**Background**
Hotels, hospitals and offices lose staff time carrying meals, linen and parcels between floors. We want an indoor delivery robot: a self-driving base with a lockable cabinet. Between deliveries the same base should do other work, so it must leave the cabinet standing anywhere and fetch it, or another module, without help.

**Goals**
- Carry two orders of 10 kg each in separately locked spaces of at least 280 x 280 x 210 mm, and sometimes three smaller ones. The robot opens and shuts them itself.
- Pick up, carry and set down modules of up to 80 kg.
- Travel at 1.2 m/s and work 13 hours on a charge.
- With its orders aboard, climb ramps of 12° and stand on them without power; cross 20 mm thresholds and 40 mm lift gaps.
- Build 2,000 a year at a factory cost of about €3,500.

**Constraints**
- Pass a 550 mm gap; at most 600 mm long and 1,200 mm high when travelling.
- At most 110 kg without orders, so that two people can shove it aside.
- Stay upright under a steady push of 80 N at a height of 900 mm, empty or full.
- A moving door presses with no more than 10 N at its free edge. An open door survives 40 N there.
- Half a litre spilt in the cabinet must not reach anything electrical.
- A stop button cuts every drive even after one fault in its circuit. A stopped or dead robot can still be pushed away.
- The existing charging dock touches the robot's back with two contacts, 106 and 128 mm above the floor, at 29.4 V and up to 10 A.
- Indoor use on hard floors that are mopped daily.

# The design

I start with the ramp, because it sizes the drives. I allow 91 kg for the robot and 20 kg for its orders. On 12° that pulls back with 111 x 9.81 x sin 12° = 226 N. On two 150 mm wheels this is 8.5 N m each, and any brake must hold it without power.

**Keeping two tyres on the floor**

The robot is tall and short, so it needs casters at all four corners, with the drive wheels near the middle where it can turn on the spot. A rigid chassis on six wheels is the cheap answer, and it fails at the first threshold. With the front casters on a 20 mm step and the rear ones 353 mm behind, the drive wheels between them hang about 10 mm in the air.

So each side gets a rocking bogie. Its pin is at x = 100, the drive wheel 124 mm behind it and the front caster's swivel 73 mm ahead. The rear casters are mounted on the chassis itself. The pin lies well forward so that the front casters hold the body in pitch, but this leaves the tyre only about 73/197 of the bogie's load. A 240 N gas spring, 74 mm behind the pin, shifts 240 x 74/197 = 90 N from caster to tyre. A damper slows the swing, and polyurethane buffers catch it at 7.5°.

For the drive I compare geared motors with hub motors. The bogies' inner walls leave 238 mm between them. Two geared motors 110 mm long would fill that, and the battery needs the same place. Hub motors sit inside the wheels: 9 N m rated, 22 N m peak, each with a spring-applied 13 N m brake. The axle's flat is clamped under the bogie by a milled aluminium saddle, and two screws from beneath release a wheel.

The bogie is a 10 mm S355 strip with an upright web of the same plate welded on. The fork's inner side is a folded 4 mm wall, its outer side a 10 mm cheek. The pin's holes are drilled in line after welding.

**Leaving the cabinet behind**

Either each module lifts itself or the base lifts it. Lifting legs would put jacks in every module, so the lift goes in the base. Its stroke adds up: the cabinet's feet ride 27 mm above the floor, clear of a 20 mm threshold; the locating pins stand 9 mm into the cabinet's floor; and I want 10 mm to drive out under it. That makes 46 mm.

A flat scissor lift at 10° would need 890/tan 10° = 5 kN to raise 80 kg and the deck. Two Tr16 x 4 screws need only the 890 N itself. A 60 W motor through 19:1 gives about 2.9 N m. At 35% efficiency, and less the belts' losses, that is some 1,500 N at 10 mm/s. A screw this inefficient locks itself, so there is no lift brake. The cost aim decides for one motor with two toothed belts, not a motor and controller for each screw. Both screws stand on the middle line, so four 16 mm rods in plain bushes hold the deck against roll.

The deck has two pointed pins, one in a hole and one in a slot, four rubber pads, and a permanent magnet that a coil releases. Spring contacts carry power, data and the stop circuit, and are dead when the deck is bare.

Parked, the cabinet stands on two fixed rear legs and two front legs that must straddle the 422 mm base. Fixed front legs of 25 mm tube, with 5 mm of play, would make the travelling robot some 480 mm wide and leave only 35 mm a side in a 550 mm gap. They therefore fold up inside the skirt, on pivots that lean 5° so that they swing out past the base. Self-locking actuators work them.

**Doors that give way**

One wide door per space would sweep some 380 mm into a corridor. Paired leaves sweep 190 mm, so there are four. A 22 mm motor cannot sit on the hinge line, which is only 9 mm inside the cabinet's flank. It stands 52 mm behind and turns the door through a crank, a link and a steel lever. A clutch slips at 0.9 N m, which is 4.8 N at the free edge. When someone pushes an open door, the crank meets a stop and spares the motor. 40 N at the edge then puts about 600 N in the link.

Inside is one moulded liner with a removable shelf, and a divider for a third order. A sill along its front edge, 40 mm high, makes the floor a tub of about 2.5 litres.

**What 2,000 a year allows**

Moulds pay for the large ABS covers, while a cast or machined frame would not suit the cost aim. The frame is therefore laser-cut, folded and welded steel, with turned aluminium columns. The base's cover is split at x = 145: the rear part leaves its mould upward, the front part forward, because its recess, light slot and camera window face that way. Cost shapes the doors too. Two skins, each used at two corners, and one common inner panel need three moulds, where four different doors would need eight. The front legs are die-cast.

**Wiring, assembly and service**

The battery is 25.2 V and 30 Ah, or 756 Wh. Wheel cables leave through the axles and pass through windows in the walls. The deck's harness hangs in a loop that takes up the stroke, then climbs through the neck. The cabinet's cables run round the outside of its liner.

Assembly goes upward: welded chassis, lift screws and belts, bogies, electronics, upper plate with the rods, lift plate, deck, covers. The battery rises from beneath on a hatch with six screws and is plugged in through the service panel at the back. That panel also carries the charge strips, a stop button and the brake release. The cabinet is built separately. Three screws behind its rear cover free each side shell and open the way to the door drives.

**Check against the brief**

- Spaces: met; 294 x 299 x 212 mm at the tightest, 10 kg each, with a divider for a third order.
- 80 kg modules: met for lifting, 1,500 N against 890 N. With such a module the robot weighs some 140 kg, and 12° would ask 10.7 N m of the 13 N m brakes, a margin of only 1.2. So the controller keeps every module but the cabinet to ramps of 9° at most, which ask 8.1 N m. Tipping hangs on the height of a module's weight, still to be asked of the buyer.
- Speed: met; 178 rpm gives 1.4 m/s.
- 13 hours: 756 Wh at an expected 55 W gives 13.7 new, to be tested, but 11 once worn to 80%: missed; it takes a larger pack.
- 12° ramp with orders: the brakes hold 13 N m against 8.5, a margin of 1.5; 10 N m would leave 1.2, too thin on a slope. Shut at speed, they pull with up to 2 x 13/0.075 = 347 N, and I estimate that 0.33 g, or 359 N, tips the laden body; that a sudden stop doesn't is to be tested, facing down the ramp too. Such brakes scatter by more than this 3%, so they must close more softly. Climbing leaves 0.5 N m of the rating for rolling resistance, so long ramps draw on the peak. I estimate that standing needs a friction of 0.51. Dry floors are to be tested; on a freshly mopped ramp the target is missed. It takes a tread that grips a wet floor at more than 0.51, to be tested; facing down, stronger gas springs would soon lift the rear casters instead.
- Threshold and gap: to be tested. A 63 mm caster sinks 7 mm into a 40 mm gap. Fully loaded, I expect the 20 mm step to need a run-up of 0.5 to 0.9 m/s, which the controller sets.
- Size: met; 453 mm wide over the rear legs' wheels, about 531 long, 1,050 high.
- Mass: met; 91 kg.
- 80 N push: I estimate 98 N empty and 118 N full; to be tested. A harder push tips the body on to its buffers, damped, by 7.5° or more. That is the price of bogies on a short wheelbase. The buffers must catch the body while it can still right itself; that angle, and its cost at thresholds, is to be worked out.
- Parked cabinet: missed. Its six wheels have no brake, so a push rolls it away, and sideways its 31 kg or so stand only 31 x 9.81 x 0.23/0.9 = 78 N. It needs brakes, and ballast or feet set further out, to the front too.
- Doors: 4.8 N moving, met by calculation. At 40 N on an open door the lever's neck sees about 230 MPa, in S355; the 3 mm pins and the plastic door around them are to be tested.
- Spill: the tub is met by calculation, save in a sudden stop. The ramp sets the sill's height. Facing down 12°, half a litre gathers against the sill, and the lip's open ends begin 28.3 mm above the floor there. With the floor's own slope of 0.6° the tub holds 28.3²/(2 tan 12.6°) x 316 mm = 0.57 litre, or 0.54 less its rounded corners. When the brakes shut at speed (347/1089 = tan 17.7°) it holds only 28.3²/(2 tan 18.3°) x 316 mm = 0.38: missed; it needs more depth or a drain. A sill 17.5 mm high would hold less than 0.1 litre there, and would leak at the lip's ends even on the level. The height comes out of the lower space, which keeps 212 mm of the 210 it needs. Whether the lip, 0.8 mm from the doors, catches all that runs down them is to be tested, on the ramp too.
- Stop: two channels, each with its own relay, and either one cuts the brakes' supply so that they close; to be tested. Parked, the cabinet's own drives run through a third contact of its button, as the first two serve the base's stop circuit. One fault could defeat that contact alone, so a fourth drops a relay of its own in those drives' supply, and either one cuts them; this is to be tested too. A knob opens both brakes by cable, so a dead robot can be pushed; the effort is to be tested.
- Dock: the copper strips are at 106 and 128 mm, as asked. They lie 39 mm ahead of the cabinet's rear wheels, so whether the dock reaches in between the legs is to be tested. If not, the strips must stand further out. Their circuit takes the 29.4 V and 10 A.
- Mopping: the frame is painted or zinc-plated; the hub motors' sealing is to be asked of their maker.
- Volume: the processes suit 2,000 a year. The €3,500 is not costed yet, and must be before release; the single lift motor, folded steel and shared door moulds serve it.

Two weak points stay open. The base clears the parked front legs by only about 3 mm a side, so a rear camera must steer it in, which is to be tested. The covers' lower edges, though tied by ten lugs, still give by an estimated 2.5 mm under 10 N, and need a rib.

Seven changes have still to be worked out, and the model below lacks them. To do next, before release:

1. Wet grip: a tread that holds on a mopped ramp.
2. Buffers: the angle at which they must catch the body.
3. Brakes: a softer closing.
4. Parked cabinet: brakes and footing.
5. Tub: depth or a drain.
6. Battery: a larger pack.
7. Covers: a rib.

design.py (build123d, millimetres) builds the pieces and their assembly, and ends with product, the parts list, where each made piece names the folder of its shop programs. Its other words: bodies: what moves as one, the first standing still; joins: how the copies of a body hold; joints: a tree, each at 0 in the pose drawn; stops: copies that meet at the end of a range; loops: pins that close a linkage; couples: gears, screws, belts and cables; followers: pushed along until they touch; rolls: how it runs on the floor; cables: drawn only; order: each copy with the way it comes from, and how far; show: about six seconds of the product at work; along: threaded on before the wire is fixed; seat: steadied by a rider; carries: the load of its use; yearly: how many are made in a year; spec: the ratings, loads, sizes and flows of such a product; drives: what moves each axis; tools: tool points with their payload; unit: two parts of one bought reducer or screw. Part 1 of 5:

FILE: design.py
"""X points forward, y to the robot's left, z up.
The large covers are cut from common skins and share the robot's origin; the other pieces have their own."""
from functools import cache
from math import asin, atan2, cos, degrees, hypot, radians, sin, sqrt, tan

from build123d import *


def pair(x, y):
    return [(x, y), (x, -y)]


def quad(x, y):
    return pair(x, y) + pair(-x, y)


def polar(r, angle, about=(0, 0)):
    return about[0] + r * cos(radians(angle)), about[1] + r * sin(radians(angle))


# ---- Mouldings and fasteners
WALL, THIN_WALL, SEAM, PANE_T = 3, 2.5, 0.6, 2
DRAFT = 0.6
SLOPE = tan(radians(DRAFT))
ROOT_R, THIN_ROOT_R, RIB_R = 1.5, 1.2, 0.8  # inside corners of walls, of thin walls and of ribs
SHUT_OFF = 3  # the lean of an edge on which cavity and core meet
SHUT_SLOPE = tan(radians(SHUT_OFF))
CLEAR = {2: 2.4, 3: 3.4, 4: 4.5, 5: 5.5, 6: 6.6, 8: 8.4}  # clearance holes
PITCH = {2: 0.4, 3: 0.5, 4: 0.7, 5: 0.8, 6: 1, 8: 1.25}
TAPPING_D, PILOT_D, BOSS_D = 2.9, 2.3, 6.4
SPACER_STUD, SPACER_THREAD, SPACER_FLATS = 6, 10, {4: 7, 6: 10}
CLINCH = {3: (4.2, 6.3, 1.5), 4: (5.4, 7.9, 2)}  # clinch nuts: hole, body, height

# ---- Base shell
BASE_L, BASE_W, BASE_R = 488, 422, 44
BASE_Z, BASE_TOP, SHOULDER_R, BASE_SEAM_X, BASE_TUCK = 37, 243, 25, 145, 1.2
NOSE_W, NOSE_LOW, NOSE_HIGH = 90, (247, 219), (231, 241.5)  # the shoulder camera's facet, x and z of its edges
NOSE_WINDOW, NOSE_WINDOW_Z = (42, 14), 230
PANEL_X, PANEL_Z, PANEL_TOP, PANEL_R = 207, 88, 190, 14
LIGHT_Z, LIGHT_L, LIGHT_H, LIGHT_FLANGE = 140, 348, 7, 1.5
LIGHT_BOARD, LIGHT_SCREW_Z, CUP_X = (336, 28), 125, 228
LIGHT_SCREWS = [(y, LIGHT_SCREW_Z) for y in (-150, 0, 150)]
PANEL_SCREWS = [(y, z) for y in (-150, 150) for z in (102, 176)]
SONAR_D, SONAR_PITCH, SIDE_SONAR, SONAR_DISH = 16, 26, (-176, 158), (52, 25, 1)
SHELL_SCREW_Y, REAR_SCREW_X, FRONT_SCREW_X = 177, (-150, 60), (157, 187)
LAP, LAP_TOP, LIP_T, LAP_PLAY = 2.5, 222, 1.6, 0.25  # on the flanks the rear shell's tongue lies behind the front shell's lip; its length at the top
SHELL_LUG, LUG_LEG, LUG_SCREW, LUG_X, END_LUG_Y = (16, 26, 3), (1.7, 10), 10.5, (-135, 100, 168), 55  # they tie the shells' lower edges to the chassis
STRIP, STRIP_Z, STRIP_SCREW_Y = (160, 12, 2), (106, 128), 60  # charge strips
STRIP_SCREWS = [(STRIP_SCREW_Y, 0), (-STRIP_SCREW_Y, 0)]
STRIP_SLEEVE, TERMINAL, SPRING_WASHER = (7, 12, 1), (8, 0.8, 14), (9, 1)  # sleeve, flange and its thickness; ring, thickness and reach
STOP_D, BASE_STOP, BASE_SWITCH, ROCKER_HOLE = 16, (92, 165), (-92, 165), (19.2, 12.9)
BRAKE_RELEASE, RELEASE_L = (101, 130), 30
VENT, VENT_PITCH, BASE_VENTS = (3, 36), 9, [(52, 158), (-52, 158)]
SERVICE, SERVICE_X, SERVICE_Z, REAR_LENS, REAR_SONAR = (244, 150), -243, 129, (0, 168), (0, 146)  # the service panel
SERVICE_SCREWS = [(y, z) for z in (62, 196) for y in (105, -105)]  # into the bridge, then into the upper plate

# ---- Chassis
CHASSIS, CHASSIS_R, CHASSIS_Z, CHASSIS_T = (478, 410), 38, 43, 5
CHASSIS_TOP = CHASSIS_Z + CHASSIS_T
WHEEL_D, WHEEL_W, WHEEL_X, WHEEL_Y, HUB_D, BRAKE = 150, 44, -24, 178, 108, (68, 5)
WHEEL_NOTCH, CLAMP_WAY, FRONT_NOTCH = ((-104, 70), 151), (-54, 20), ((114, 190), 104)
AXLE_D, AXLE_FLATS, AXLE_Z = 15, 12, WHEEL_D / 2
CASTER_X, CASTER_Y, CASTER_D, CASTER_TRAIL = (173, -180), 138, 63, 17
CASTER_H, CASTER_PLATE, CASTER_T, CASTER_HOLES, CASTER_WELL = AXLE_Z + AXLE_FLATS / 2, 58, 3, 22, 100
BRIDGE, BRIDGE_T = (112, 340), 6
BRIDGE_TOP, FRAME_BACK = CASTER_H + BRIDGE_T, CASTER_X[1] - BRIDGE[0] / 2
BOX_X, BOX_Y, BOX_EAR = 38, (20, 158), 4  # screw pattern of the electronics on the bridge
COMPUTER, ROUTER = pair(180, 111)  # both hang under the upper plate
BOX_EARS, CABLE_CLIPS = quad(BOX_X, 47), pair(-45, 42.5) + pair(25, 42.5)
PILLARS, PILLAR_D, COLUMN_THREAD = pair(119, 182) + pair(-100, 138), 16, 15
UPPER_FRONT, UPPER_W, UPPER_Z, UPPER_T, UPPER_LIP = 228, 380, 180, 4, (356, 24)
UPPER_TOP = UPPER_Z + UPPER_T
BATTERY, BATTERY_PAD, STRAP_SCREWS, STRAP_W, STRAP_T = (148, 164, 90), (120, 140, 3), quad(55, 96), 24, 2
BATTERY_Z = CHASSIS_Z + 2  # the straps squeeze its pad by a third
HATCH, HATCH_T, HATCH_WAY, HATCH_SCREWS = (168, 238), 4, (151, 209), quad(60, 111) + pair(0, 111)
POWER_BOARD, POWER_Y, BOARD_T, BOARD_SPACER = (100, 192), -85, 1.6, 10
SHELL_SPACER = 55
EYE_FOOT_X, EYE_SCREW_Y, EYE_BACK, EYE_HOLE, LEAD_HOLE_D = 208, 15, 17, (210, 44), 14  # the shoulder camera's bracket

# ---- Bogies: each rocks in a fork of the chassis, with a drive wheel behind its pin and a front caster before it.
# The pins lie well forward, so that the front casters hold the body in pitch: laden, it stands a steady push of 118 N at a height of 900, or a jolt of 0.33 g.
# Gas springs press the drive wheels down until the body has leant 1.8 degrees, and then let go. With them the tyres carry half of the laden weight,
# and facing down 12 degrees they hold at a friction of 0.51. Dampers slow the bogies, and buffers end their swing.
BOGIE_X, BOGIE_Z, BOGIE_SWING, BOGIE_W, BOGIE_T, BOGIE_HUB_D, WEB_Y = 100, 120, 7.5, 27.5, 10, 26, 142
BOGIE_PIN_D, BOGIE_PIN_HEAD, BOGIE_CLIP, FORK_W = 16, (22, 4), (12, 23, 1.3), 30  # DIN 6799: groove, outside, thickness
BOGIE_BUSH, BUSH_PRESS = (18, 12, 24, 1), 0.04  # outside, length, flange; bushes are this much over their H7 bores
FORK_PLAY = 1  # the hub in the welded fork, and the fork under the pin's clip
BOGIE_HUB_L = FORK_W - 2 * BOGIE_BUSH[3] - FORK_PLAY
BOGIE_BUFFER, BUFFER_STUD = (20, 25), (6, 5)
SIDE_WALL_X, SIDE_WALL_Y, SIDE_WALL_T, SIDE_WALL_H = (-116, 120), CASTER_Y - FORK_W / 2, 4, 128
MUDGUARD_Y, WALL_GUSSET, WHEEL_CABLE_WAY, CHEEK_X, CHEEK_R = 200, (28, 22), (26, 56), (74, 114), 18
PERCH, PERCH_X, PERCH_Z = (58, 32, 8), 39, 160
SPRING_X, SPRING_Z, SPRING_D, SPRING_PITCH, SPRING_L, SPRING_STROKE, SPRING_SET = 26, 108, 16, 1.5, 60, 15, 2.3  # on the level its rod is pressed in by the last
DAMPER_ANCHOR, DAMPER_EYE, DAMPER_Y, DAMPER_D, DAMPER_BODY, DAMPER_STROKE = (-76, 165), (6, 101), 132.5, 15, (10, 78), 30
DAMPER_OUT = 121  # between its eyes, fully out: the buffers end the swing before either end of its stroke
CARRIER, CLAMP_X, CLAMP_GAP = (42, BOGIE_W, 20), 13, 0.5

# ---- Lift
STROKE, LIFT_X, LIFT_W, LIFT_Z, LIFT_T = 46, (-163, 186), 316, 240, 5
LIFT_TOP = LIFT_Z + LIFT_T
SCREW_X, SCREW_D, SCREW_LEAD, SCREW_SEAT, SCREW_ENDS = 100, 16, 4, 15, (40, 232)  # Tr16 x 4
BEARING, BEARING_SPACER = (10, 30, 9), 25  # 6200
CAP_D, CAP_BORE, CAP_THREAD, CAP_SCREWS = 46, 25.5, 10, [polar(19, a) for a in (0, 120, 240)]
CAP_H, TAKE_UP = 2 * BEARING[2] + BEARING_SPACER, 4  # the rear screw's cap and nut slide by this to tension the long belt
NUT_D, NUT_L, NUT_FLANGE, NUT_SCREWS = 26, 40, (48, 8), [polar(19, a) for a in (60, 180, 300)]
PULLEY_D, PULLEY_TEETH, PULLEY_W, PULLEY_HUB = 30.7, 20, 14, (24, 7)  # HTD 5M
MOTOR_PULLEY_Z, SEAT_TOP = 94, 152  # the long belt runs just under the seats' top, above the battery
PULLEY_H = PULLEY_W + PULLEY_HUB[1]
MOTOR_X, MOTOR_D, MOTOR_L, MOTOR_Z, MOTOR_SHAFT, MOTOR_PILOT = 165, 42, 110, 119, 8, 25
MOTOR_SCREWS, MOTOR_FEET, MOTOR_BRACKET_T = [polar(17.5, a) for a in (45, 135, 225, 315)], quad(14, 63), 3
RODS, ROD_D, ROD_THREAD = quad(98, 102), 16, 8  # the rods alone hold the deck in roll
GUIDE_D, GUIDE_L, GUIDE_FLANGE = 28, 37, (37, 6)  # oil-free plain bushes with the sizes of LMK16
GUIDE_SCREWS = [polar(19, a) for a in (45, 135, 225, 315)]
ROD_Z = UPPER_TOP + GUIDE_FLANGE[1] - GUIDE_L
ROD_L = LIFT_Z - ROD_Z
TAB_REACH, TAB_W, TAB_T, TAB_ARCH = 28, 16, 3, (132, 24)
PROX_D, PROX_L, PROX_GAP = 8, 50, 2  # the end switches trip 1.2 to 2.4 before the stops
TOP_SWITCH, BOTTOM_SWITCH, BUFFERS = (RODS[0][0], RODS[0][1] - TAB_REACH), (-118, -72), quad(135, 80)
HARNESS, HARNESS_D, SWITCH_LEAD = (-142, 0), 22, (TOP_SWITCH[0] - 22, TOP_SWITCH[1])

# ---- Band, neck and deck
BAND_X, BAND_W, BAND_R, BAND_Z, BAND_TOP, BAND_GAP = (-172, 196), 334, 15, 236, 283, 2
BAND_SCREWS = pair(15, 52) + pair(-112, 56)
NECK_PLAN, NECK_R = [(86, 55), (-76, 135), (-160, 34)], 8
NECK_RECESS, NECK_LEDGE = (94, 14), 8  # the niche behind the lidar: width and depth, and the height of its floor
NECK_POSTS, NECK_POST_D = pair(58, 38) + pair(-72, 104), 20
DECK_X, DECK_W, DECK_R, DECK_Z, DECK_CREASE, DECK_TOP = (-200, 243), 340, 42, 326, 372, 395
DECK_CHAMFER, LID_LEAN = (14, 17), 6
DECK_SONAR_Y, DECK_SONAR_Z, DECK_DISH_W, LENS_D, LENS_Z = 75, 360, 21, 13, 384
SLOT, SLOT_X = (9, 88), 236
LIDAR_X, LIDAR_D, LIDAR_H, LIDAR_SCREWS = 158, 42, 39, quad(23, 23)
DECK_PLATE_X, DECK_PLATE_W, DECK_PLATE_Z, DECK_PLATE_T = (-190, 205), 316, 384, 4
DECK_PLATE_TOP = DECK_PLATE_Z + DECK_PLATE_T
DECK_SPACERS, FLOOR_EYE_SCREWS = pair(180, 125) + pair(-165, 125), pair(208, 30)
PADS, PAD_D, PINS, PIN_D, PIN_TOP = quad(125, 120), 30, [(160, 0), (-160, 40)], 16, 408
PIN_CONE, PIN_THREAD = (6, 6.5), 10
PIN_PLAY, PIN_SLOT = 0.5, 2  # the rear pin stands in a slot that points at the front one, so that any cabinet fits any deck
MAGNET, MAGNET_D, MAGNET_H, MAGNET_SPACERS = (0, 0), 50, 27, pair(0, 35)
MAGNET_BAR, MAGNET_SPACER, MAGNET_FLOAT = (36, 84, 4), 15, 1
SEAT_SWITCH, SEAT_SWITCH_D, PLUNGER_D, PLUNGER_L, PLUNGER_TRAVEL = (-160, -40), 12, 7, 15, 3
CONTACTS, CONTACT_BLOCK, CONTACT_SCREW_Y = (-110, 0), (18, 64), 25

# ---- Cabinet skin
SKIRT_X, SKIRT_W, SKIRT_R, SKIRT_Z, LEDGE_Z, SKIRT_TOP = (-257, 215), 450, (6, 40), 333, 407, 494
SKIRT_LIP, SKIRT_HOLE, MOUTH_W, MOUTH_TOP, MOUTH_R = (8, 1.4), (100, 358), 400, 399, 8
BODY_X, BODY_W, BODY_R = (-190, 165.5), 392, 5
FLARE_X, FLARE_W, FLARE_R = (-234, 202), 432, (22, 34)  # where the flare meets the ledge
RAISED_X, RAISED_FOOT_X, RAISED_H, RAISED_TOP = (-122, 102), (-156, 138), 10, 904
RAISED_SHOULDER, RAISED_R = (0, 872), 30  # the top falls from this x to this z at the front
CROWN_TOP, ARCH_X, ARCH_R, CROWN_R = 1012, -6, 520, 38
SCREEN, SCREEN_AT, SCREEN_TILT, GLASS_T = (174, 260), (62, 1023.5), 17.7, 2
SCREEN_PANEL, SCREEN_BODY = (143, 235, 8), (110, 200, 18)  # the 10.1 inch module and its computer, with their depths under the glass
WEDGE_RIM, WEDGE_BACK = 2.5, 26
CROWN_SCREWS, DRIVER_HOLE = pair(-140, 122) + pair(140, 100), 7  # driven from inside the bay
SKIRT_SCREWS = pair(174, 130) + pair(174, 60) + pair(-209, 140) + pair(-209, 70)
SIDE_SCREWS = [(-172, z) for z in (540, 720, 890)]
SIDE_RESTS = [(x, z) for x in (135, -60) for z in (711,)] + [(60, 540), (60, 930)]
SIDE_PEGS, PEG_HOLE = [(80, 515), (135, 685), (135, 938)], 9  # pushed into grommets
BACK_PILLOW, BACK_PILLOW_Z, BACK_PILLOW_H, WELL_D, WELL_T = (320, 390), 715, 14, 9, 4
BACK_SCREWS, SPEAKER = [(y, z) for y in (120, -120) for z in (570, 870)], (0, 790)
CABINET_STOP, CABINET_SWITCH = (0, 870), (-45, 870)

# ---- Doors
DOOR_X, DOOR_EDGE_X, DOOR_CREST_X, DOOR_Y, DOOR_R = 168, 178, 185, 193, 33
DOOR_SPLIT_Z, DOOR_H, DOOR_GAP, DOOR_SWING = 711.5, 264.5, 2, 95
DOOR_MID = (DOOR_H + DOOR_GAP) / 2  # from the split to a door's middle
DOOR_LEVELS = (DOOR_SPLIT_Z + DOOR_MID, DOOR_SPLIT_Z - DOOR_MID)

# ---- Door hinges, drives and locks
HINGE, HINGE_Z, EAR_R, KNUCKLE_T, CLEVIS_D, PLAY = (172.4, 187), 68, 2.9, 6, 3, 0.3
PIN_HOLE, HINGE_RELIEF = CLEVIS_D + 0.1, (382, 483)
DOOR_MOTOR, DOOR_MOTOR_D, DOOR_MOTOR_L, DOOR_MOTOR_PILOT, DOOR_MOTOR_SCREW = (120, 181), 22, 78, 10, 8.5
DOOR_SHAFT, DOOR_FLAT = 6, 2
LEVER, LEVER_ANGLE, LEVER_T, LEVER_TAIL, CRANK_W, LINK_W, LINK_T = 14, -150, 4, (173.8, 150), 6.5, 8, 3
LINK_PIN, CRANK_STOP_D = (5, LINK_T + 0.5, 4, LEVER_T, (8, 2)), 7  # a shoulder screw, and the head of an M4 screw
LINK_HOLE = LINK_PIN[0] + 0.1
DOOR_BRACKET_X, DOOR_BRACKET_T, DOOR_BRACKET_SCREWS = (102, 157), 2.5, [(147, 45), (147, -45), (112, -45)]
DRIVE_PLATE_T, EAR_ARM, LINK_WINDOW = 6, (171, 181), (54, 16)  # an ear's arm lies between these y
JAMB_T, JAMB_TOP, JAMB_PLAY = 2.4, 942, 0.8
LATCH, LATCH_AT, LATCH_EAR, LATCH_SCREW_Y, LATCH_SPACER, LATCH_MOUTH = (30, 30, 10), (137, 31), 3, 21, 45, (21, 5.5)
STRIKER_T, STRIKER_SCREW_Y, STRIKER_SCREW_Z, TONGUE_X, TONGUE_W, TONGUE_WAY = 2, 11, 120, 139, 13, (104, 531)
DOOR_SCREWS = [(20, 0), (120, 0), *pair(120, 105), *pair(LATCH_AT[1] - STRIKER_SCREW_Y, STRIKER_SCREW_Z), *pair(LATCH_AT[1] + STRIKER_SCREW_Y, STRIKER_SCREW_Z)]
DOOR_STOP, DOOR_STOP_FACE = (80, 255.7), (30, 6)  # on the liner's flange and on the sill: y, and z from the doors' split

# ---- Cabinet frame and liner
FLOOR_X, FLOOR_Z, FLOOR_T, RAIL_X = (-248, 205), 399, 4, (-60, 158)
FLOOR_TOP = FLOOR_Z + FLOOR_T
FRAME_T, FRAME_X, FRAME_Y, FRAME_TOP, FRAME_FLANGE = 2, (-180, 158), 164, 970, 24
FRAME_SCREWS = [(x, FRAME_Y - 13) for x in (-140, 0, 140)]
BACK_X, BACK_Z, BACK_SEAM_SCREWS = -158, (425, 960), [(-172, z) for z in (450, 630, 810, 925)]
LOOM_HOLES, LOOM_D = [(-171, 590), (-171, 765)], 10
BAY_W, BAY_H, BAY_BACK, BAY_R, LINER_X, LINER_FLANGE = 310, 497, -152, 20, 161, (332, 519)
LINER_SCREWS = [(y, DOOR_SPLIT_Z + z) for y in (95, -95) for z in (-205, 205)]
SILL_L, SILL_T, SILL_H, SILL_LIP = 322, 2, 40, (6.2, 4)
SHELF_T, SHELF_LIP, SHELF_X, LEDGE, STUD_X, STUD_D = 2, 14, (-148, 156), 8, 151.5, 4
TAB_X, TAB_L = (-100, 100), 30
CABINET_BATTERY, CABINET_BATTERY_X, CABINET_BATTERY_SCREWS = (110, 150, 38), 40, quad(40, 83)
DOOR_BOARD, DOOR_BOARD_Z, DOOR_BOARD_SCREWS, STANDOFF = (170, 100), 665, quad(79, 44) + [(-15, -22)], (4.2, 10)
BAY_EYE, BAY_EYE_SCREW, SPEAKER_SCREW_Y = (70, 60), 18, 43
ROLLERS, ROLLER_D, ROLLER_SPACER, ROLLER_THREAD = pair(191, 183) + pair(-120, 183), 20, 35, 6

# ---- Legs
TUBE, TUBE_WALL, TUBE_R, REAR_LEG, TUBE_Z = 25, 2, 4, (-244.5, 212.5), (78, 403)
LEG_WHEEL_D, LEG_WHEEL_W, LEG_WHEEL_BORE, LEG_CLEAR, REAR_AXLE_X, FOOT_T = 40, 8, 6, 27, -264, 12
LEG_AXLE_Z = LEG_CLEAR + LEG_WHEEL_D / 2
GUSSET_X, GUSSET_Z, GUSSET_T, GUSSET_SCREWS = (-250, -136), 282, 3, [(-205, 181), (-160, 181)]
PACKER = (16, 4, 110)  # it sets a gusset in from its leg, clear of the folded front leg
CROSS_BAR, CROSS_BAR_Z, BUMPER_Z = (8, 30), 240, 160
LEG_PIVOT, LEG_LEAN, LEG_L, LEG_FOLDED, LEG_SWING = (120, 210, 356), 5, 318, 177, 106
KNEE, LEG_W, LEG_T, LEG_HUB, LEG_PIN_D = (160, 17), 22, 14, 15, 12
RAIL_FACE, RAIL_DEPTH = -16, 20  # in the leg's own frame
LEG_CRANK, LEG_CRANK_ANGLE, LEG_CRANK_W, LEG_CRANK_T, ANCHOR, RAM_Y = 36, 22, 16, 7, (-165, 30), -4.3
LEG_STOP_R, LEG_STOP_D = 22, 8
THIGH_ANGLE = LEG_FOLDED + degrees(atan2(KNEE[1], KNEE[0]))
LEG_STOP = polar(LEG_STOP_R, THIGH_ANGLE + LEG_SWING + degrees(asin((LEG_W + LEG_STOP_D) / 2 / LEG_STOP_R)))
LEG_AXLE, LEG_EYE = polar(LEG_L, LEG_FOLDED), polar(LEG_CRANK, LEG_CRANK_ANGLE)
RAM_L = hypot(LEG_EYE[0] - ANCHOR[0], LEG_EYE[1] - ANCHOR[1])

# ---- Ways that a piece's z axis can point
DOWN, FORE, AFT = Rot(180, 0, 0), Plane.YZ.location, Plane((0, 0, 0), (0, -1, 0), (-1, 0, 0)).location
PORT, STARBOARD = Rot(-90, 0, 0), Rot(90, 0, 0)
ON = (Align.CENTER, Align.CENTER, Align.MIN)
CUT = Mode.SUBTRACT


def at(points, z, way=Rot()):
    """Places on a level plane."""
    return [Pos(x, y, z) * way for x, y in points]


def across(x, points, way=FORE):
    """Places on a plane across the robot, from (y, z)."""
    return [Pos(x, y, z) * way for y, z in points]


def along(y, points, way=PORT):
    """Places on a plane along the robot, from (x, z)."""
    return [Pos(x, y, z) * way for x, z in points]


def copies(piece, places):
    return [place * piece for place in places]


def around(centres, points):
    return [(x + u, y + v) for x, y in centres for u, v in points]


def mirrored(points):
    return [p for x, y in points for p in pair(x, y)]


# ---- Features, added to the piece or sketch that is being built
def rounds(places, d, h, mode=Mode.ADD, draft=0):
    """Round bosses or holes from each place along its z axis, widening by the draft."""
    with Locations(*places):
        if draft:
            Cone(d / 2, d / 2 + h * tan(radians(draft)), h, align=ON, mode=mode)
        else:
            Cylinder(d / 2, h, align=ON, mode=mode)


def holes(places, d, depth):
    rounds(places, d, depth, CUT)


def pilots(places, depth):
    """Cored holes for tapping screws."""
    rounds(places, PILOT_D + 0.15, depth, CUT, draft=-DRAFT)


def circles(points, d, mode=CUT):
    with Locations(*points):
        Circle(d / 2, mode=mode)


def windows(points, length, width, r=10):
    with Locations(*points):
        RectangleRounded(length, width, r, mode=CUT)


def block(xs, ys, zs, mode=Mode.ADD):
    with Locations(tuple((a + b) / 2 for a, b in (xs, ys, zs))):
        Box(*(abs(b - a) for a, b in (xs, ys, zs)), mode=mode)


def lying(edges, axis, value):
    """The edges that lie in one plane across an axis."""
    return [e for e in edges if all(abs((e @ u).dot(axis.direction) - value) < 0.01 for u in (0, 0.5, 1))]


def rounded(points, radii=0):
    """A polygon with a radius at each corner."""
    radii = radii if isinstance(radii, (list, tuple)) else [radii] * len(points)
    corners = [Vector(*p) for p in points]
    turns = []
    for before, corner, after, r in zip(corners[-1:] + corners, corners, corners[1:] + corners[:1], radii):
        a, b = (before - corner).normalized(), (after - corner).normalized()
        half = radians(a.get_angle(b)) / 2
        turns.append([corner + a * (r / tan(half)), corner + (a + b).normalized() * (r / sin(half) - r), corner + b * (r / tan(half))] if r else [corner])
    edges = []
    for turn, following in zip(turns, turns[1:] + turns[:1]):
        edges += [Edge.make_three_point_arc(*turn)] if len(turn) == 3 else []
        edges += [Edge.make_line(turn[-1], following[0])] if (turn[-1] - following[0]).length > 1e-6 else []
    face = Face(Wire(edges))
    return face if face.normal_at().Z > 0 else -face


def plan(xs, width, r, inset=0):
    """A rounded rectangle, even about the x axis; r may be (rear, front)."""
    rear, front = r if isinstance(r, tuple) else (r, r)
    x0, x1, y = xs[0] + inset, xs[1] - inset, width / 2 - inset
    return rounded([(x0, -y), (x1, -y), (x1, y), (x0, y)], [max(v - inset, 1) for v in (rear, front, front, rear)])


def shifted(points, by, closed=False):
    """The corners of a line, moved to its left."""
    corners = [Vector(*p) for p in points]
    lefts = [(b - a).normalized().rotate(Axis.Z, 90) for a, b in zip(corners, corners[1:] + corners[:closed])]
    sides = zip(lefts[-1:] + lefts, lefts) if closed else zip(lefts[:1] + lefts, lefts + lefts[-1:])
    return [tuple(p + (a + b) * (by / (1 + a.dot(b))))[:2] for p, (a, b) in zip(corners, sides)]


def folded(points, t):
    """The section of a bent sheet that lies to the left of these corners; bends have an inside radius of t."""
    lefts = [(b[0] - a[0]) * (c[1] - b[1]) > (b[1] - a[1]) * (c[0] - b[0]) for a, b, c in zip(points, points[1:], points[2:])]
    near, far = [0, *(2 * t if left else t for left in lefts), 0], [0, *(t if left else 2 * t for left in lefts), 0]
    return rounded(points + shifted(points, t)[::-1], near + far[::-1])


# ======== Base covers
@cache
def base_rear_body(inset=0):
    """The base's skin behind its seam, with draft for a mould that opens upward."""
    below = 2 * bool(inset)
    with BuildPart() as body:
        outline = plan((-BASE_L / 2, BASE_L / 2), BASE_W, BASE_R, inset - below * SLOPE)
        extrude(Pos(0, 0, BASE_Z - below) * outline, BASE_TOP - inset - BASE_Z + below, taper=DRAFT)
        fillet(body.edges().group_by(Axis.Z)[-1], SHOULDER_R - inset)
        if not inset:
            chamfer(body.edges().group_by(Axis.Z)[0], BASE_TUCK)
    return body.part


@cache
def base_front_body(inset=0):
    """The base's skin before its seam, with draft for a mould that opens forward."""
    start, z0, z1 = BASE_SEAM_X - 2 * bool(inset), BASE_Z - 3 * bool(inset), BASE_TOP - inset
    y0, y1 = (BASE_W / 2 - inset - (z - BASE_Z) * SLOPE for z in (z0, z1))
    with BuildPart() as body:
        extrude(Plane.YZ.offset(start) * rounded([(-y0, z0), (y0, z0), (y1, z1), (-y1, z1)]), BASE_L / 2 - inset - start, taper=DRAFT)
        fillet(body.faces().sort_by(Axis.X)[-1].edges().sort_by(Axis.Z)[1:3], BASE_R - inset)
        fillet([e for e in body.faces().sort_by(Axis.Z)[-1].edges() if e.center().X > start + 1], SHOULDER_R - inset)
        if not inset:
            chamfer([e for e in body.faces().sort_by(Axis.Z)[0].edges() if e.center().X > start + 1], BASE_TUCK)
    return body.part


NOSE = Plane(((NOSE_LOW[0] + NOSE_HIGH[0]) / 2, 0, (NOSE_LOW[1] + NOSE_HIGH[1]) / 2), (0, 1, 0), (NOSE_HIGH[1] - NOSE_LOW[1], 0, NOSE_LOW[0] - NOSE_HIGH[0]))


def nose_body(inset=0):
    """The raised facet on the front shoulder."""
    y, root = NOSE_W / 2 - inset, BASE_L / 2 - SHOULDER_R - 4
    with BuildPart() as body:
        profile = [(root, NOSE_LOW[1] - 20), NOSE_LOW, NOSE_HIGH, (root, NOSE_HIGH[1] + 0.5)]
        extrude(Plane.XZ * rounded(shifted(profile, inset)), y + 2, both=True)
        extrude(Pos(0, 0, PANEL_TOP) * rounded([(root - 5, -y - 2), (root + 35, -y), (root + 35, y), (root - 5, y + 2)]), 60, mode=Mode.INTERSECT)
    return body.part


def panel_zone(grow=0):
    """The front panel's outline, seen from the side."""
    x0, x1, z0, z1 = PANEL_X - grow, BASE_L / 2 + 20, PANEL_Z - grow, PANEL_TOP + grow
    with BuildPart() as zone:
        outline = rounded([(x0, z0), (x1, z0 - 1), (x1, z1 + 1), (x0, z1)], [PANEL_R + grow, 0, 0, PANEL_R + grow])
        extrude(Plane.XZ * outline, BASE_W, both=True)
    return zone.part


def on_back(y, z, depth=0):
    """A place on the service panel, its z axis outward."""
    return Pos(SERVICE_X + depth, y, z) * AFT


def on_flank(side):
    """The place of a flank's ultrasonic pair, its z axis outward and its x axis upright."""
    x, z = SIDE_SONAR
    return Pos(x, side * (BASE_W / 2 - (z - BASE_Z) * SLOPE), z) * Rot(side * (DRAFT - 90), 0, 0) * Rot(0, 0, 90)


SONAR_CANS = [(SONAR_PITCH / 2, 0), (-SONAR_PITCH / 2, 0)]


def sonar_cutter(place, width=SONAR_DISH[1]):
    """The oval dish and the two holes for an ultrasonic pair."""
    length, _, depth = SONAR_DISH
    with BuildPart() as cutter:
        with BuildSketch(Plane.XY.offset(-depth)):
            SlotOverall(length, width)
        extrude(amount=60, taper=-3)
        rounds(at(SONAR_CANS, -WALL - 0.5), SONAR_D + 0.2, WALL)
    return place * cutter.part


def service_window(reach=8):
    with BuildPart() as window:
        with BuildSketch(Plane(on_back(0, SERVICE_Z, 5))):
            RectangleRounded(SERVICE[0] + 2 * SEAM, SERVICE[1] + 2 * SEAM, 10 + SEAM)
        extrude(amount=reach, taper=-DRAFT)
    return window.part


def band_opening():
    with BuildPart() as opening:
        extrude(Pos(0, 0, BASE_TOP - WALL - 2) * plan(BAND_X, BAND_W, BAND_R, -BAND_GAP), 30)
    return opening.part


SPACER_TOP = UPPER_TOP + SHELL_SPACER
REAR_SHELL_SCREWS, FRONT_SHELL_SCREWS = (mirrored([(x, SHELL_SCREW_Y) for x in xs]) for xs in (REAR_SCREW_X, FRONT_SCREW_X))
SINK_D, SINK_Z = 9, BASE_TOP - 0.5  # ISO 10642 M4 heads, a little under the surface
SERVICE_HEADS = across(SERVICE_X + 0.2, SERVICE_SCREWS, AFT)  # sunk, as the parked cabinet's cross bar passes them


def sinks(heads):
    with Locations(*(head * Pos(0, 0, -SINK_D / 2) for head in heads)):
        Cone(0, SINK_D / 2 + 1, SINK_D / 2 + 1, align=ON, mode=CUT)


def countersinks(points):
    holes(at(points, SPACER_TOP - 1), CLEAR[4], 6)
    sinks(at(points, SINK_Z))


def lap_zone(start, grow=0, top=LAP_TOP):
    """The tongue, seen from the side; it lengthens downward."""
    tuck, top = BASE_Z + BASE_TUCK, top + grow
    foot, head = (BASE_SEAM_X + LAP + grow + (LAP_TOP - z) * SHUT_SLOPE for z in (tuck, top))
    with BuildPart() as zone:
        extrude(Plane.XZ * rounded([(start, BASE_Z - grow), (foot, BASE_Z - grow), (foot, tuck), (head, top), (start, top)]), BASE_W, both=True)
    return zone.part


def make_rear_shell():
    with BuildPart() as shell:
        add(base_rear_body())
        add(base_rear_body(WALL), mode=CUT)
        split(bisect_by=Plane.YZ.offset(BASE_SEAM_X - SEAM), keep=Keep.BOTTOM)
        add((base_rear_body(LIP_T + LAP_PLAY) - base_rear_body(WALL)) & lap_zone(BASE_SEAM_X - SEAM - 1))
        add(band_opening(), mode=CUT)
        rounds(at(REAR_SHELL_SCREWS, SPACER_TOP), 12, WALL, draft=10)
        countersinks(REAR_SHELL_SCREWS)
        add([sonar_cutter(on_flank(1)), sonar_cutter(on_flank(-1)), service_window()], mode=CUT)
    return shell.part


def service_body(inset=0):
    with BuildPart() as body:
        with BuildSketch(Plane.YZ.offset(SERVICE_X + inset)):
            with Locations((0, SERVICE_Z)):
                RectangleRounded(SERVICE[0] - 2 * inset, SERVICE[1] - 2 * inset, 10 - inset)
        extrude(amount=FRAME_BACK - SERVICE_X, taper=-1)
    return body.part


def make_service_panel():
    """It carries all that is wired on the base's back, and opens the way to the plugs and fuses."""
    depth = FRAME_BACK - SERVICE_X
    with BuildPart() as panel:
        add(service_body())
        add(service_body(WALL), mode=CUT)
        rounds(across(FRAME_BACK, SERVICE_SCREWS, AFT), CLEAR[4] + 4, depth - 1, draft=1)
        holes(across(SERVICE_X, SERVICE_SCREWS), CLEAR[4], depth)
        sinks(SERVICE_HEADS)
        holes(across(SERVICE_X, [(y, z) for z in STRIP_Z for y, _ in STRIP_SCREWS]), STRIP_SLEEVE[0] + 0.4, WALL)
        holes(across(SERVICE_X, [BASE_STOP, BRAKE_RELEASE]), STOP_D + 0.2, WALL)
        holes(across(SERVICE_X, [REAR_LENS]), LENS_D + 0.2, WALL)
        holes(across(SERVICE_X, around([REAR_SONAR], SONAR_CANS)), SONAR_D + 0.2, WALL)
        with BuildSketch(Plane.YZ.offset(SERVICE_X)):
            with Locations(BASE_SWITCH):
                Rectangle(*ROCKER_HOLE)
            with Locations(*BASE_VENTS):
                with GridLocations(VENT_PITCH, 1, 5, 1):
                    SlotOverall(VENT[1], VENT[0], rotation=90)
        extrude(amount=WALL, mode=CUT)
    return panel.part


RECESS = THIN_WALL + 0.1
BACKING_X = BASE_L / 2 - RECESS - WALL
CUP_D = BOSS_D + 1


def make_front_shell(drilled=True):
    cups = LIGHT_SCREWS + PANEL_SCREWS
    with BuildPart() as shell:
        add([base_front_body(), nose_body()])
        add(base_front_body(WALL) + nose_body(WALL), mode=CUT)
        add((base_front_body(WALL / 2) - base_front_body(RECESS + WALL)) & panel_zone(WALL))
        add(panel_zone(SEAM) - base_front_body(RECESS), mode=CUT)
        add(base_front_body(LIP_T) & lap_zone(BASE_SEAM_X - 1, SEAM), mode=CUT)
        for side in (1, -1):
            add(base_front_body(WALL / 2) & Solid.make_box(BASE_L, 10, WALL, Plane((BASE_SEAM_X, side * SHELL_SCREW_Y - 5, SPACER_TOP))))  # the spacers' seat
        add(band_opening(), mode=CUT)
        rounds(across(CUP_X, cups), CUP_D + 4, BACKING_X + 1 - CUP_X, draft=1.5)
        rounds(across(CUP_X + THIN_WALL, cups), CUP_D, 14, CUT, draft=1.5)
        holes(across(CUP_X, cups), CLEAR[3], WALL)
        with BuildSketch(Plane.YZ.offset(BACKING_X - 4)):
            with Locations((0, LIGHT_Z)):
                SlotOverall(LIGHT_L + 8, LIGHT_H + 6)
        extrude(amount=10, mode=CUT)
        with BuildSketch(Plane.YZ.offset(NOSE_HIGH[0] - 3)):
            with Locations((0, NOSE_WINDOW_Z)):
                RectangleRounded(*NOSE_WINDOW, 1.5)
        extrude(amount=20, mode=CUT)
        if drilled:
            countersinks(FRONT_SHELL_SCREWS)
    return shell.part


def make_shell_lug():
    """Its foot is screwed under the chassis, and its leg is solvent-welded to a shell's inner face."""
    (length, width, foot), (t, height) = SHELL_LUG, LUG_LEG
    with BuildPart() as lug:
        extrude(Pos(0, 0, -foot) * plan((foot * SLOPE - length, foot * SLOPE), width, (3, 1)), foot + height, taper=DRAFT)
        extrude(Plane.XZ * rounded([(-length, 0), (-t, 0), (-t + (height + 1) * SLOPE, height + 1), (-length, height + 1)], [0, 0.4, 0, 0]), width, both=True, mode=CUT)
        holes(at([(-LUG_SCREW, 0)], -foot), CLEAR[4], foot)
    return lug.part


def make_front_panel():
    tips = across(CUP_X + THIN_WALL, LIGHT_SCREWS + PANEL_SCREWS)
    length = BASE_L / 2 - THIN_WALL - CUP_X - THIN_WALL
    with BuildPart() as panel:
        add(base_front_body())
        add(base_front_body(THIN_WALL), mode=CUT)
        add(panel_zone(), mode=Mode.INTERSECT)
        rounds(tips, BOSS_D, length + 1, draft=1)
        pilots(tips, length)
        with BuildSketch(Plane.YZ.offset(BACKING_X)):
            with Locations((0, LIGHT_Z)):
                SlotOverall(LIGHT_L + 0.4, LIGHT_H + 0.4)
        extrude(amount=10, mode=CUT)
    return panel.part


def make_diffuser():
    """An opal bar that fills the panel's slot; its flange is bonded to the panel's flat middle."""
    with BuildPart() as bar:
        with BuildSketch():
            SlotOverall(LIGHT_L, LIGHT_H)
        extrude(amount=THIN_WALL)
        with BuildSketch():
            Rectangle(BASE_W - 2 * BASE_R - 8, LIGHT_H + 4)
        extrude(amount=-LIGHT_FLANGE)
    return bar.part


def make_pane(length, width):
    with BuildPart() as pane:
        with BuildSketch():
            RectangleRounded(length, width, 2)
        extrude(amount=PANE_T)
    return pane.part


def make_camera_window():
    return make_pane(56, 21)


def make_slot_window():
    return make_pane(98, 17)


# ======== Band, neck and deck covers
@cache
def band_body(inset=0):
    below = 2 * bool(inset)
    with BuildPart() as body:
        extrude(Pos(0, 0, BAND_Z - below) * plan(BAND_X, BAND_W, BAND_R, inset), BAND_TOP - inset - BAND_Z + below, taper=1)
        fillet(body.edges().group_by(Axis.Z)[-1], 5 - inset)
    return body.part


def make_band():
    under = BAND_TOP - WALL
    with BuildPart() as band:
        add(band_body())
        add(band_body(WALL), mode=CUT)
        for side in (1, -1):  # ribs
            block((BAND_X[0] + WALL, BAND_X[1] - WALL), (side * 139, side * 140.6), (under - WALL, under + 1))
            block((BAND_X[0] + WALL, BAND_X[1] - WALL), (side * 79, side * 80.6), (under - WALL, under + 1))
        holes(at(NECK_POSTS, under), NECK_POST_D + 1, WALL)
        holes(at(BAND_SCREWS, under), CLEAR[4], WALL)
        holes(at([HARNESS], under), HARNESS_D, WALL)
    return band.part


def neck_body(inset=0):
    corners = NECK_PLAN + [(x, -y) for x, y in NECK_PLAN[::-1]]
    top = DECK_Z - 0.4 + 2 * bool(inset)
    with BuildPart() as body:
        extrude(Pos(0, 0, BAND_TOP + inset) * rounded(shifted(corners, inset, True), NECK_R - inset), top - BAND_TOP - inset, taper=-1)
        if inset:
            fillet(body.edges().group_by(Axis.Z)[0], THIN_ROOT_R)
    return body.part


def niche(grow, z0, z1, front, taper):
    """The walls round the niche in the neck's face, or the hollow under it, as a prism between two heights."""
    width, depth = NECK_RECESS
    with BuildPart() as prism:
        extrude(Pos(0, 0, z0) * plan((NECK_PLAN[0][0] - depth - grow, NECK_PLAN[0][0] + front), width + 2 * grow, (3 + grow, 2)), z1 - z0, taper=taper)
        fillet(prism.edges().group_by(Axis.Z)[-1], THIN_ROOT_R)
    return prism.part


def niche_room():
    """It widens forward, for a slide."""
    (width, depth), floor = NECK_RECESS, BAND_TOP + NECK_LEDGE
    with BuildPart() as room:
        with BuildSketch(Plane.YZ.offset(NECK_PLAN[0][0] - depth)):
            with Locations((0, floor)):
                RectangleRounded(width, DECK_Z + 8 - floor, THIN_WALL, align=(Align.CENTER, Align.MIN))
        extrude(amount=depth + 30, taper=-DRAFT)
        fillet(room.edges().group_by(Axis.X)[0], THIN_WALL - 0.1)
    return room.part


def niche_underside(grow=0):
    """It keeps the niche's floor as thin as the walls."""
    return niche(grow, BAND_TOP - 1, BAND_TOP + NECK_LEDGE - THIN_WALL + grow, grow - THIN_WALL, 1)


def make_neck():
    with BuildPart() as neck:
        add(neck_body())
        add(neck_body(THIN_WALL), mode=CUT)
        add(niche(THIN_WALL, BAND_TOP + 1, DECK_Z + 2, 10, DRAFT) & neck_body())
        fillet(lying(neck.edges(Select.NEW), Axis.Z, BAND_TOP + THIN_WALL), THIN_ROOT_R)
        add([niche_room(), niche_underside()], mode=CUT)
        holes(at(NECK_POSTS, BAND_TOP), NECK_POST_D + 0.6, WALL)
        holes(at(BAND_SCREWS, BAND_TOP), CLEAR[4], WALL)
        holes(at([HARNESS], BAND_TOP), HARNESS_D, WALL)
    return neck.part


SONAR_X = DECK_X[1] - (DECK_CREASE - DECK_SONAR_Z) * SLOPE
CHIN_X, CHIN_Z = DECK_X[1] - (DECK_CREASE - DECK_Z - DECK_CHAMFER[1]) * SLOPE, DECK_Z + DECK_CHAMFER[1]
CHIN = Plane((CHIN_X - DECK_CHAMFER[0] / 2, 0, DECK_Z + DECK_CHAMFER[1] / 2), (0, 1, 0), (DECK_CHAMFER[1], 0, -DECK_CHAMFER[0]))

@cache
def tray_body(inset=0):
    """The deck's lower half, with a chamfer all round its underside."""
    side = [(DECK_X[1] - CHIN_X + DECK_CHAMFER[0] + 10, DECK_Z), (DECK_X[1] - CHIN_X + DECK_CHAMFER[0], DECK_Z), (DECK_X[1] - CHIN_X, CHIN_Z), (0, DECK_CREASE + bool(inset))]
    (floor_in, floor_z), (chin_in, chin_z), (top_in, top_z) = shifted(side, -inset)[1:]
    with BuildPart() as body:
        for far_in, far_z in ((floor_in, floor_z), (top_in, top_z)):
            rise = far_z - chin_z
            extrude(Pos(0, 0, chin_z) * plan(DECK_X, DECK_W, DECK_R, chin_in), abs(rise), dir=(0, 0, rise), taper=degrees(atan2(far_in - chin_in, abs(rise))))
        if inset:
            fillet(lying(body.edges(), Axis.Z, floor_z) + lying(body.edges(), Axis.Z, chin_z), ROOT_R)
    return body.part


DECK_SONARS = across(SONAR_X, [(side * DECK_SONAR_Y, DECK_SONAR_Z) for side in (1, -1)])


def make_deck_tray():
    floor = DECK_Z + WALL
    with BuildPart() as tray:
        add(tray_body())
        add(tray_body(WALL), mode=CUT)
        holes(at(NECK_POSTS, DECK_Z), NECK_POST_D + 0.6, WALL)
        holes(at(DECK_SPACERS, DECK_Z), CLEAR[4], WALL)
        holes(at([HARNESS], DECK_Z), HARNESS_D, WALL)
        holes(at([(LIDAR_X, 0)], DECK_Z), 14, WALL)
        holes(at(around([(LIDAR_X, 0)], LIDAR_SCREWS) + FLOOR_EYE_SCREWS, DECK_Z), CLEAR[3], WALL)
        with BuildSketch(Plane.XY.offset(floor - 1)):
            with Locations((SLOT_X, 0)):
                SlotOverall(SLOT[1], SLOT[0] - 2, rotation=90)
        extrude(amount=DECK_CHAMFER[1], mode=CUT)
        add([sonar_cutter(place, DECK_DISH_W) for place in DECK_SONARS], mode=CUT)
    return tray.part


LID_Z = DECK_CREASE + 0.4


@cache
def lid_body(inset=0):
    below = 2 * bool(inset)
    with BuildPart() as body:
        outline = plan(DECK_X, DECK_W, DECK_R, inset - below * tan(radians(LID_LEAN)))
        extrude(Pos(0, 0, LID_Z - below) * outline, DECK_TOP - inset - LID_Z + below, taper=LID_LEAN)
        fillet(body.edges().group_by(Axis.Z)[-1], 4 - inset)
    return body.part


def make_deck_lid(drilled=True):
    under = DECK_TOP - WALL
    with BuildPart() as lid:
        add(lid_body())
        add(lid_body(WALL), mode=CUT)
        for outer in (PAD_D - 4, 9):  # rings that take the pads' load to the deck plate
            rounds(at(PADS, DECK_PLATE_TOP), outer, under + 1 - DECK_PLATE_TOP, draft=2)
            rounds(at(PADS, under, DOWN), outer - 4.4, under - DECK_PLATE_TOP, CUT, draft=2)
        holes(at(PADS, under), CLEAR[4], WALL)
        holes(at(PINS, under), PIN_D + 0.6, WALL)
        holes(at([MAGNET], under), MAGNET_D + 2, WALL)
        holes(at([SEAT_SWITCH], under), SEAT_SWITCH_D + 1, WALL)
        with BuildSketch(Plane.XY.offset(under)):
            with Locations(CONTACTS):
                RectangleRounded(CONTACT_BLOCK[0] + 1, CONTACT_BLOCK[1] + 1, 2)
        extrude(amount=WALL, mode=CUT)
        if drilled:
            holes(across(DECK_X[1], [(0, LENS_Z)], AFT), LENS_D + 0.2, 8)
    return lid.part


# ======== Cabinet covers
def flare_section(u, inset):
    """The skirt's outline, from its top edge (u = 0) to its ledge (u = 1), with the foot of the raised side panel."""
    def between(a, b, f):
        return a + (b - a) * f

    spread, late, lean = 0.04 * u + 0.96 * u ** 2.5, 0.03 * u + 0.97 * u ** 4.5, radians(65) * u ** 1.8
    z = between(SKIRT_TOP, LEDGE_Z - 0.5, sin(radians(80 * u)) / sin(radians(80))) - inset * sin(lean)
    flat = inset * cos(lean)
    rear, front = between(BODY_X[0], FLARE_X[0], spread) + flat, between(BODY_X[1], FLARE_X[1], late) - flat
    y = between(BODY_W, FLARE_W, spread) / 2 - inset * cos(lean * 0.7)
    out = between(BODY_W / 2 + RAISED_H, SKIRT_W / 2 - 1.4, 0.3 * u + 0.7 * u ** 2) - inset
    x0, x1 = between(RAISED_X[0], RAISED_FOOT_X[0], spread) + inset * 0.4, between(RAISED_X[1], RAISED_FOOT_X[1], spread) - inset * 0.4
    side = [(front, y), (x1, y), (x1 - RAISED_H, out), (x0 + RAISED_H, out), (x0, y), (rear, y)]
    radii = [between(BODY_R, FLARE_R[1], late) - flat, 5 + inset, 9 - inset, 9 - inset, 5 + inset, between(BODY_R, FLARE_R[0], spread) - flat]
    return Pos(0, 0, z) * rounded(side + [(x, -y) for x, y in side[::-1]], radii + radii[::-1])


@cache
def skirt_body(inset=0):
    lip_z = SKIRT_Z + SKIRT_LIP[0]
    with BuildPart() as body:
        outline = Pos(0, 0, lip_z) * plan(SKIRT_X, SKIRT_W, SKIRT_R, inset)
        extrude(outline, LEDGE_Z - inset - lip_z, taper=DRAFT)
        if inset:
            fillet(body.edges().group_by(Axis.Z)[-1], THIN_ROOT_R)
            extrude(outline, SKIRT_LIP[0] + 2, dir=(0, 0, -1), taper=-DRAFT)
        else:
            fillet(body.edges().group_by(Axis.Z)[-1], 0.5)
            extrude(outline, SKIRT_LIP[0], dir=(0, 0, -1), taper=degrees(atan2(SKIRT_LIP[1], SKIRT_LIP[0])))
        loft([flare_section(k / 8, inset) for k in range(9)])
    return body.part


def skirt_notches():
    """The mouth that the deck shows through, and the corners that the rear legs fill."""
    y, low, top = MOUTH_W / 2, SKIRT_Z - 5, TUBE_Z[1] + 0.5
    foot = y + (MOUTH_TOP - SKIRT_Z + 0.3) * SHUT_SLOPE  # their edges lean
    notch = TUBE + 7.2 + 2 * (top - low) * SHUT_SLOPE
    with BuildPart() as notches:
        jamb = [(foot + 9, low), (foot + 9, SKIRT_Z - 0.3), (foot, SKIRT_Z - 0.3), (y, MOUTH_TOP)]
        mouth = rounded(jamb + [(-u, z) for u, z in jamb[::-1]], [0, 0, *[MOUTH_R] * 4, 0, 0])
        extrude(Plane.YZ.offset(FLARE_X[1]) * mouth, SKIRT_X[1] + 8 - FLARE_X[1])
        split(bisect_by=Plane((SKIRT_X[1] + 1, 0, MOUTH_TOP), z_dir=(1, 0, SHUT_SLOPE)), keep=Keep.BOTTOM)
        for side in (1, -1):
            with BuildSketch(Plane.XY.offset(low)):
                with Locations((REAR_LEG[0] - 3, side * (REAR_LEG[1] + 3))):
                    Rectangle(notch, notch)
            extrude(amount=top - low, taper=SHUT_OFF)
    return notches.part


def liner_way():
    """The opening in skirt and crown for the liner, the strikers and the doors' swinging edges; the doors hide it. It narrows to both ends, for the moulds."""
    def narrowing(middle, width, height, r):
        side = [(width / 2, -height / 2), (width / 2 + height / 2 * SHUT_SLOPE, 0), (width / 2, height / 2)]
        return Pos(middle, DOOR_SPLIT_Z) * rounded(side + [(-u, -v) for u, v in side], [r, 0, r] * 2)

    with BuildPart() as way:
        with BuildSketch(Plane.YZ.offset(BODY_X[1])):
            add([narrowing(0, LINER_FLANGE[0] + 3, LINER_FLANGE[1] + 3, 9), narrowing(0, *TONGUE_WAY, 2), narrowing(0, *HINGE_RELIEF, 2)])
        extrude(amount=30, both=True)
        extrude(Plane.XZ * narrowing(BODY_X[1] - 3, 10, TONGUE_WAY[1] + 2, 0), BODY_W, both=True, mode=Mode.INTERSECT)
    return way.part


def make_skirt(drilled=True):
    with BuildPart() as bosses:
        rounds(at(SKIRT_SCREWS, FLOOR_TOP), BOSS_D, 35, draft=1)
        add(skirt_body(WALL / 2), mode=Mode.INTERSECT)
    with BuildPart() as skirt:
        add(skirt_body())
        add(skirt_body(WALL), mode=CUT)
        add([skirt_notches(), liner_way()], mode=CUT)
        add(bosses.part)
        pilots(at(SKIRT_SCREWS, FLOOR_TOP), 10.5)
        if drilled:
            holes(along(SKIRT_W / 2 - 5, [SKIRT_HOLE]) + along(5 - SKIRT_W / 2, [SKIRT_HOLE], STARBOARD), 5, 6)
    return skirt.part


ARCH_Z, SEAM_R = CROWN_TOP - ARCH_R, ARCH_R - CROWN_R


def arch(r):
    """All that lies under an arch of the crown."""
    return Solid.make_cylinder(r, 2 * SKIRT_W, Plane.XZ.offset(-SKIRT_W)).moved(Pos(ARCH_X, 0, ARCH_Z))


def arch_z(x, r=SEAM_R):
    return ARCH_Z + sqrt(r ** 2 - (x - ARCH_X) ** 2)


def raised_body(inset=0):
    """The raised panel of the left side shell."""
    low, y = SKIRT_TOP - 30, BODY_W / 2 - inset
    corners = [(RAISED_X[0], low), (RAISED_X[1], low), (RAISED_X[1], RAISED_SHOULDER[1]), (RAISED_SHOULDER[0], RAISED_TOP), (RAISED_X[0], RAISED_TOP)]
    sections = []
    for rise in (-1, RAISED_H):
        inward = rise + inset * 0.4
        top = [(x, z - (z > low) * max(rise, 0)) for x, z in shifted(corners, inward, True)]
        sections.append(Plane.XZ.offset(-y - rise) * rounded(top, [0, 0, RAISED_R - inward, 60, RAISED_R - inward]))
    with BuildPart() as body:
        loft(sections, ruled=True)
        fillet([e for e in body.edges().group_by(Axis.Y)[-1] if e.center().Z > SKIRT_TOP], 9 - inset)
    return body.part


def side_panel(y0, y1):
    """The left side shell's outline, between two planes."""
    with BuildPart() as panel:
        block(BODY_X, (y0, y1), (SKIRT_TOP + SEAM, CROWN_TOP))
        add(arch(SEAM_R - SEAM), mode=Mode.INTERSECT)
    return panel.part


def jamb(side):
    """A side shell's return, which closes the way beside the liner's flange. Its notches slide over the doors' ears and links."""
    root, edge = BODY_W / 2 - WALL + 1, LINER_FLANGE[0] / 2 + SEAM
    taper = (root - edge) * SLOPE
    notches = [(-HINGE_Z, DOOR_BRACKET_T - HINGE_Z, EAR_ARM[1]), (DOOR_MOTOR_Z, KNUCKLE_Z + LINK_PIN[1] + LINK_PIN[4][1], HINGE[1] - 1.5)]
    with BuildPart() as flange:
        with BuildSketch(Plane.XZ.offset(-root)):
            with Locations((LINER_X - JAMB_T / 2, (SKIRT_TOP + SEAM + JAMB_TOP) / 2)):
                Rectangle(JAMB_T, JAMB_TOP - SKIRT_TOP - SEAM)
        extrude(amount=root - edge, taper=DRAFT)
        for level in DOOR_LEVELS:
            for z0, z1, reach in notches:
                low, high = sorted((level + side * (z0 - JAMB_PLAY), level + side * (z1 + JAMB_PLAY)))
                outline = [(edge - 1, low - taper), (reach + JAMB_PLAY, low), (reach + JAMB_PLAY, high), (edge - 1, high + taper)]
                extrude(Plane.YZ.offset(LINER_X) * rounded(outline, [0, 1, 1, 0]), JAMB_T + 1, both=True, mode=CUT)
    return flange.part


def side_shell(side):
    """Three screws behind the rear cover free it, and it pulls off sideways from the door drives."""
    inner, low = BODY_W / 2 - WALL, SKIRT_TOP + SEAM
    with BuildPart() as shell:
        add(side_panel(inner, BODY_W / 2))
        fillet([e for e in shell.edges().group_by(Axis.Y)[-1].filter_by(Axis.Z)], 2)
        add(raised_body().split(Plane.XZ.offset(-inner - 1), Keep.BOTTOM))
        add(raised_body(WALL), mode=CUT)
        split(bisect_by=Plane.XY.offset(low), keep=Keep.TOP)
        fillet([e for e in lying(shell.edges(), Axis.Y, BODY_W / 2) if RAISED_X[0] - 1 < e.center().X < RAISED_X[1] + 1 and low + 1 < e.center().Z < RAISED_TOP], ROOT_R)
        add(jamb(side))
        fillet([e for e in lying(shell.edges(), Axis.Y, inner) if abs(e.center().X - LINER_X) < JAMB_T + 1 and e.length > JAMB_T + 1], THIN_ROOT_R)
        for x, z in SIDE_SCREWS + SIDE_RESTS + SIDE_PEGS:
            reach = FRAME_Y - 1.5 if (x, z) in SIDE_PEGS else FRAME_Y + FRAME_T
            length = inner - reach + RAISED_H * (RAISED_X[0] < x < RAISED_X[1] and z < RAISED_TOP)
            rounds(along(reach, [(x, z)]), BOSS_D, length + 1, draft=DRAFT)
            rounds(along(reach, [(x, z)]), PILOT_D + 0.15 if (x, z) in SIDE_SCREWS else 3.8, length, CUT, draft=-DRAFT)
        if side < 0:
            mirror(about=Plane.XZ, mode=Mode.REPLACE)
    return shell.part


def make_left_side_shell():
    return side_shell(1)


def make_right_side_shell():
    return side_shell(-1)


GLASS = Plane((SCREEN_AT[0], 0, SCREEN_AT[1]), (cos(radians(SCREEN_TILT)), 0, -sin(radians(SCREEN_TILT))), (sin(radians(SCREEN_TILT)), 0, cos(radians(SCREEN_TILT))))


@cache
def crown_body(inset=0):
    """An arched cap with round shoulders, and the wedge that carries the screen."""
    y, r0, r1 = BODY_W / 2 - inset, SEAM_R - 12, ARCH_R - inset
    low = arch_z(BODY_X[0], r0) - 10
    with BuildPart() as body:
        section = Plane.YZ.offset(ARCH_X) * Pos(0, ARCH_Z) * rounded([(-y, r0), (y, r0), (y, r1), (-y, r1)], [0, 0, CROWN_R - inset, CROWN_R - inset])
        axis = Axis((ARCH_X, 0, ARCH_Z), (0, 1, 0))
        revolve(section.rotate(axis, -25), axis, 50)
        x0, x1 = BODY_X[0] + inset, BODY_X[1] - inset
        extrude(Plane.XZ * rounded([(x0, low), (x1, low), (x1 - 1, CROWN_TOP + 1), (x0 + 1, CROWN_TOP + 1)]), SKIRT_W, both=True, mode=Mode.INTERSECT)
        fillet([e for f in body.faces().filter_by(GeomType.PLANE) if abs(f.normal_at().X) > 0.9 for e in f.edges().sort_by(Axis.Z)[1:]], 4 - inset)
        half = SCREEN[0] / 2 + WEDGE_RIM
        front, back = (tuple(GLASS.from_local_coords((u, 0, -GLASS_T)))[::2] for u in (half, -half))
        foot = arch_z(front[0], ARCH_R) - 8
        profile = [(front[0] + 1, foot), front, back, (back[0] - (back[1] - foot) * tan(radians(WEDGE_BACK)), foot)]
        y = SCREEN[1] / 2 + WEDGE_RIM - inset
        wedge = Solid.extrude(Plane.XZ.offset(-y - 5) * rounded(shifted(profile, inset)), (0, -2 * y - 10, 0))
        flanks = Solid.extrude(Plane.YZ.offset(BODY_X[0]) * rounded([(-y - 2, foot - 5), (y + 2, foot - 5), (y, back[1] + 1), (-y, back[1] + 1)]), (BODY_X[1] - BODY_X[0], 0, 0))
        wedge = (wedge & flanks).solid()
        if inset:
            add(wedge.fillet(ROOT_R, [e for e in wedge.edges() if e.center().Z > foot + inset + 1]))
        else:
            add(wedge)
            fillet(body.edges(Select.NEW), ROOT_R)
    return body.part


TOP_Z = FRAME_TOP + FRAME_T


def screen_hole():
    with BuildPart() as hole:
        with BuildSketch(Plane.XY.offset(arch_z(SCREEN_AT[0]) + 10)):
            with Locations((SCREEN_AT[0] - 1.5, 0)):
                RectangleRounded(SCREEN_PANEL[0] - 1, SCREEN_PANEL[1] + 3, 3)
        extrude(amount=80, taper=-1)
    return hole.part


def make_crown():
    with BuildPart() as bosses:
        rounds(at(CROWN_SCREWS, TOP_Z), BOSS_D, 40, draft=1)
        add(crown_body(WALL / 2), mode=Mode.INTERSECT)
    with BuildPart() as crown:
        add(crown_body())
        add(crown_body(WALL), mode=CUT)
        add([arch(SEAM_R), liner_way(), screen_hole()], mode=CUT)
        add(bosses.part)
        pilots(at(CROWN_SCREWS, TOP_Z), 18)
    return crown.part


def pillow_body(inset=0):
    """The raised middle of the rear cover."""
    with BuildPart() as body:
        with BuildSketch(Plane((BODY_X[0] + inset + 1, 0, BACK_PILLOW_Z), (0, -1, 0), (-1, 0, 0))):
            RectangleRounded(BACK_PILLOW[0] - inset, BACK_PILLOW[1] - inset, 40)
        extrude(amount=BACK_PILLOW_H + 1, taper=40)
        fillet(body.edges().group_by(Axis.X)[0], 9 - inset)
    return body.part


PILLOW_X = BODY_X[0] - BACK_PILLOW_H
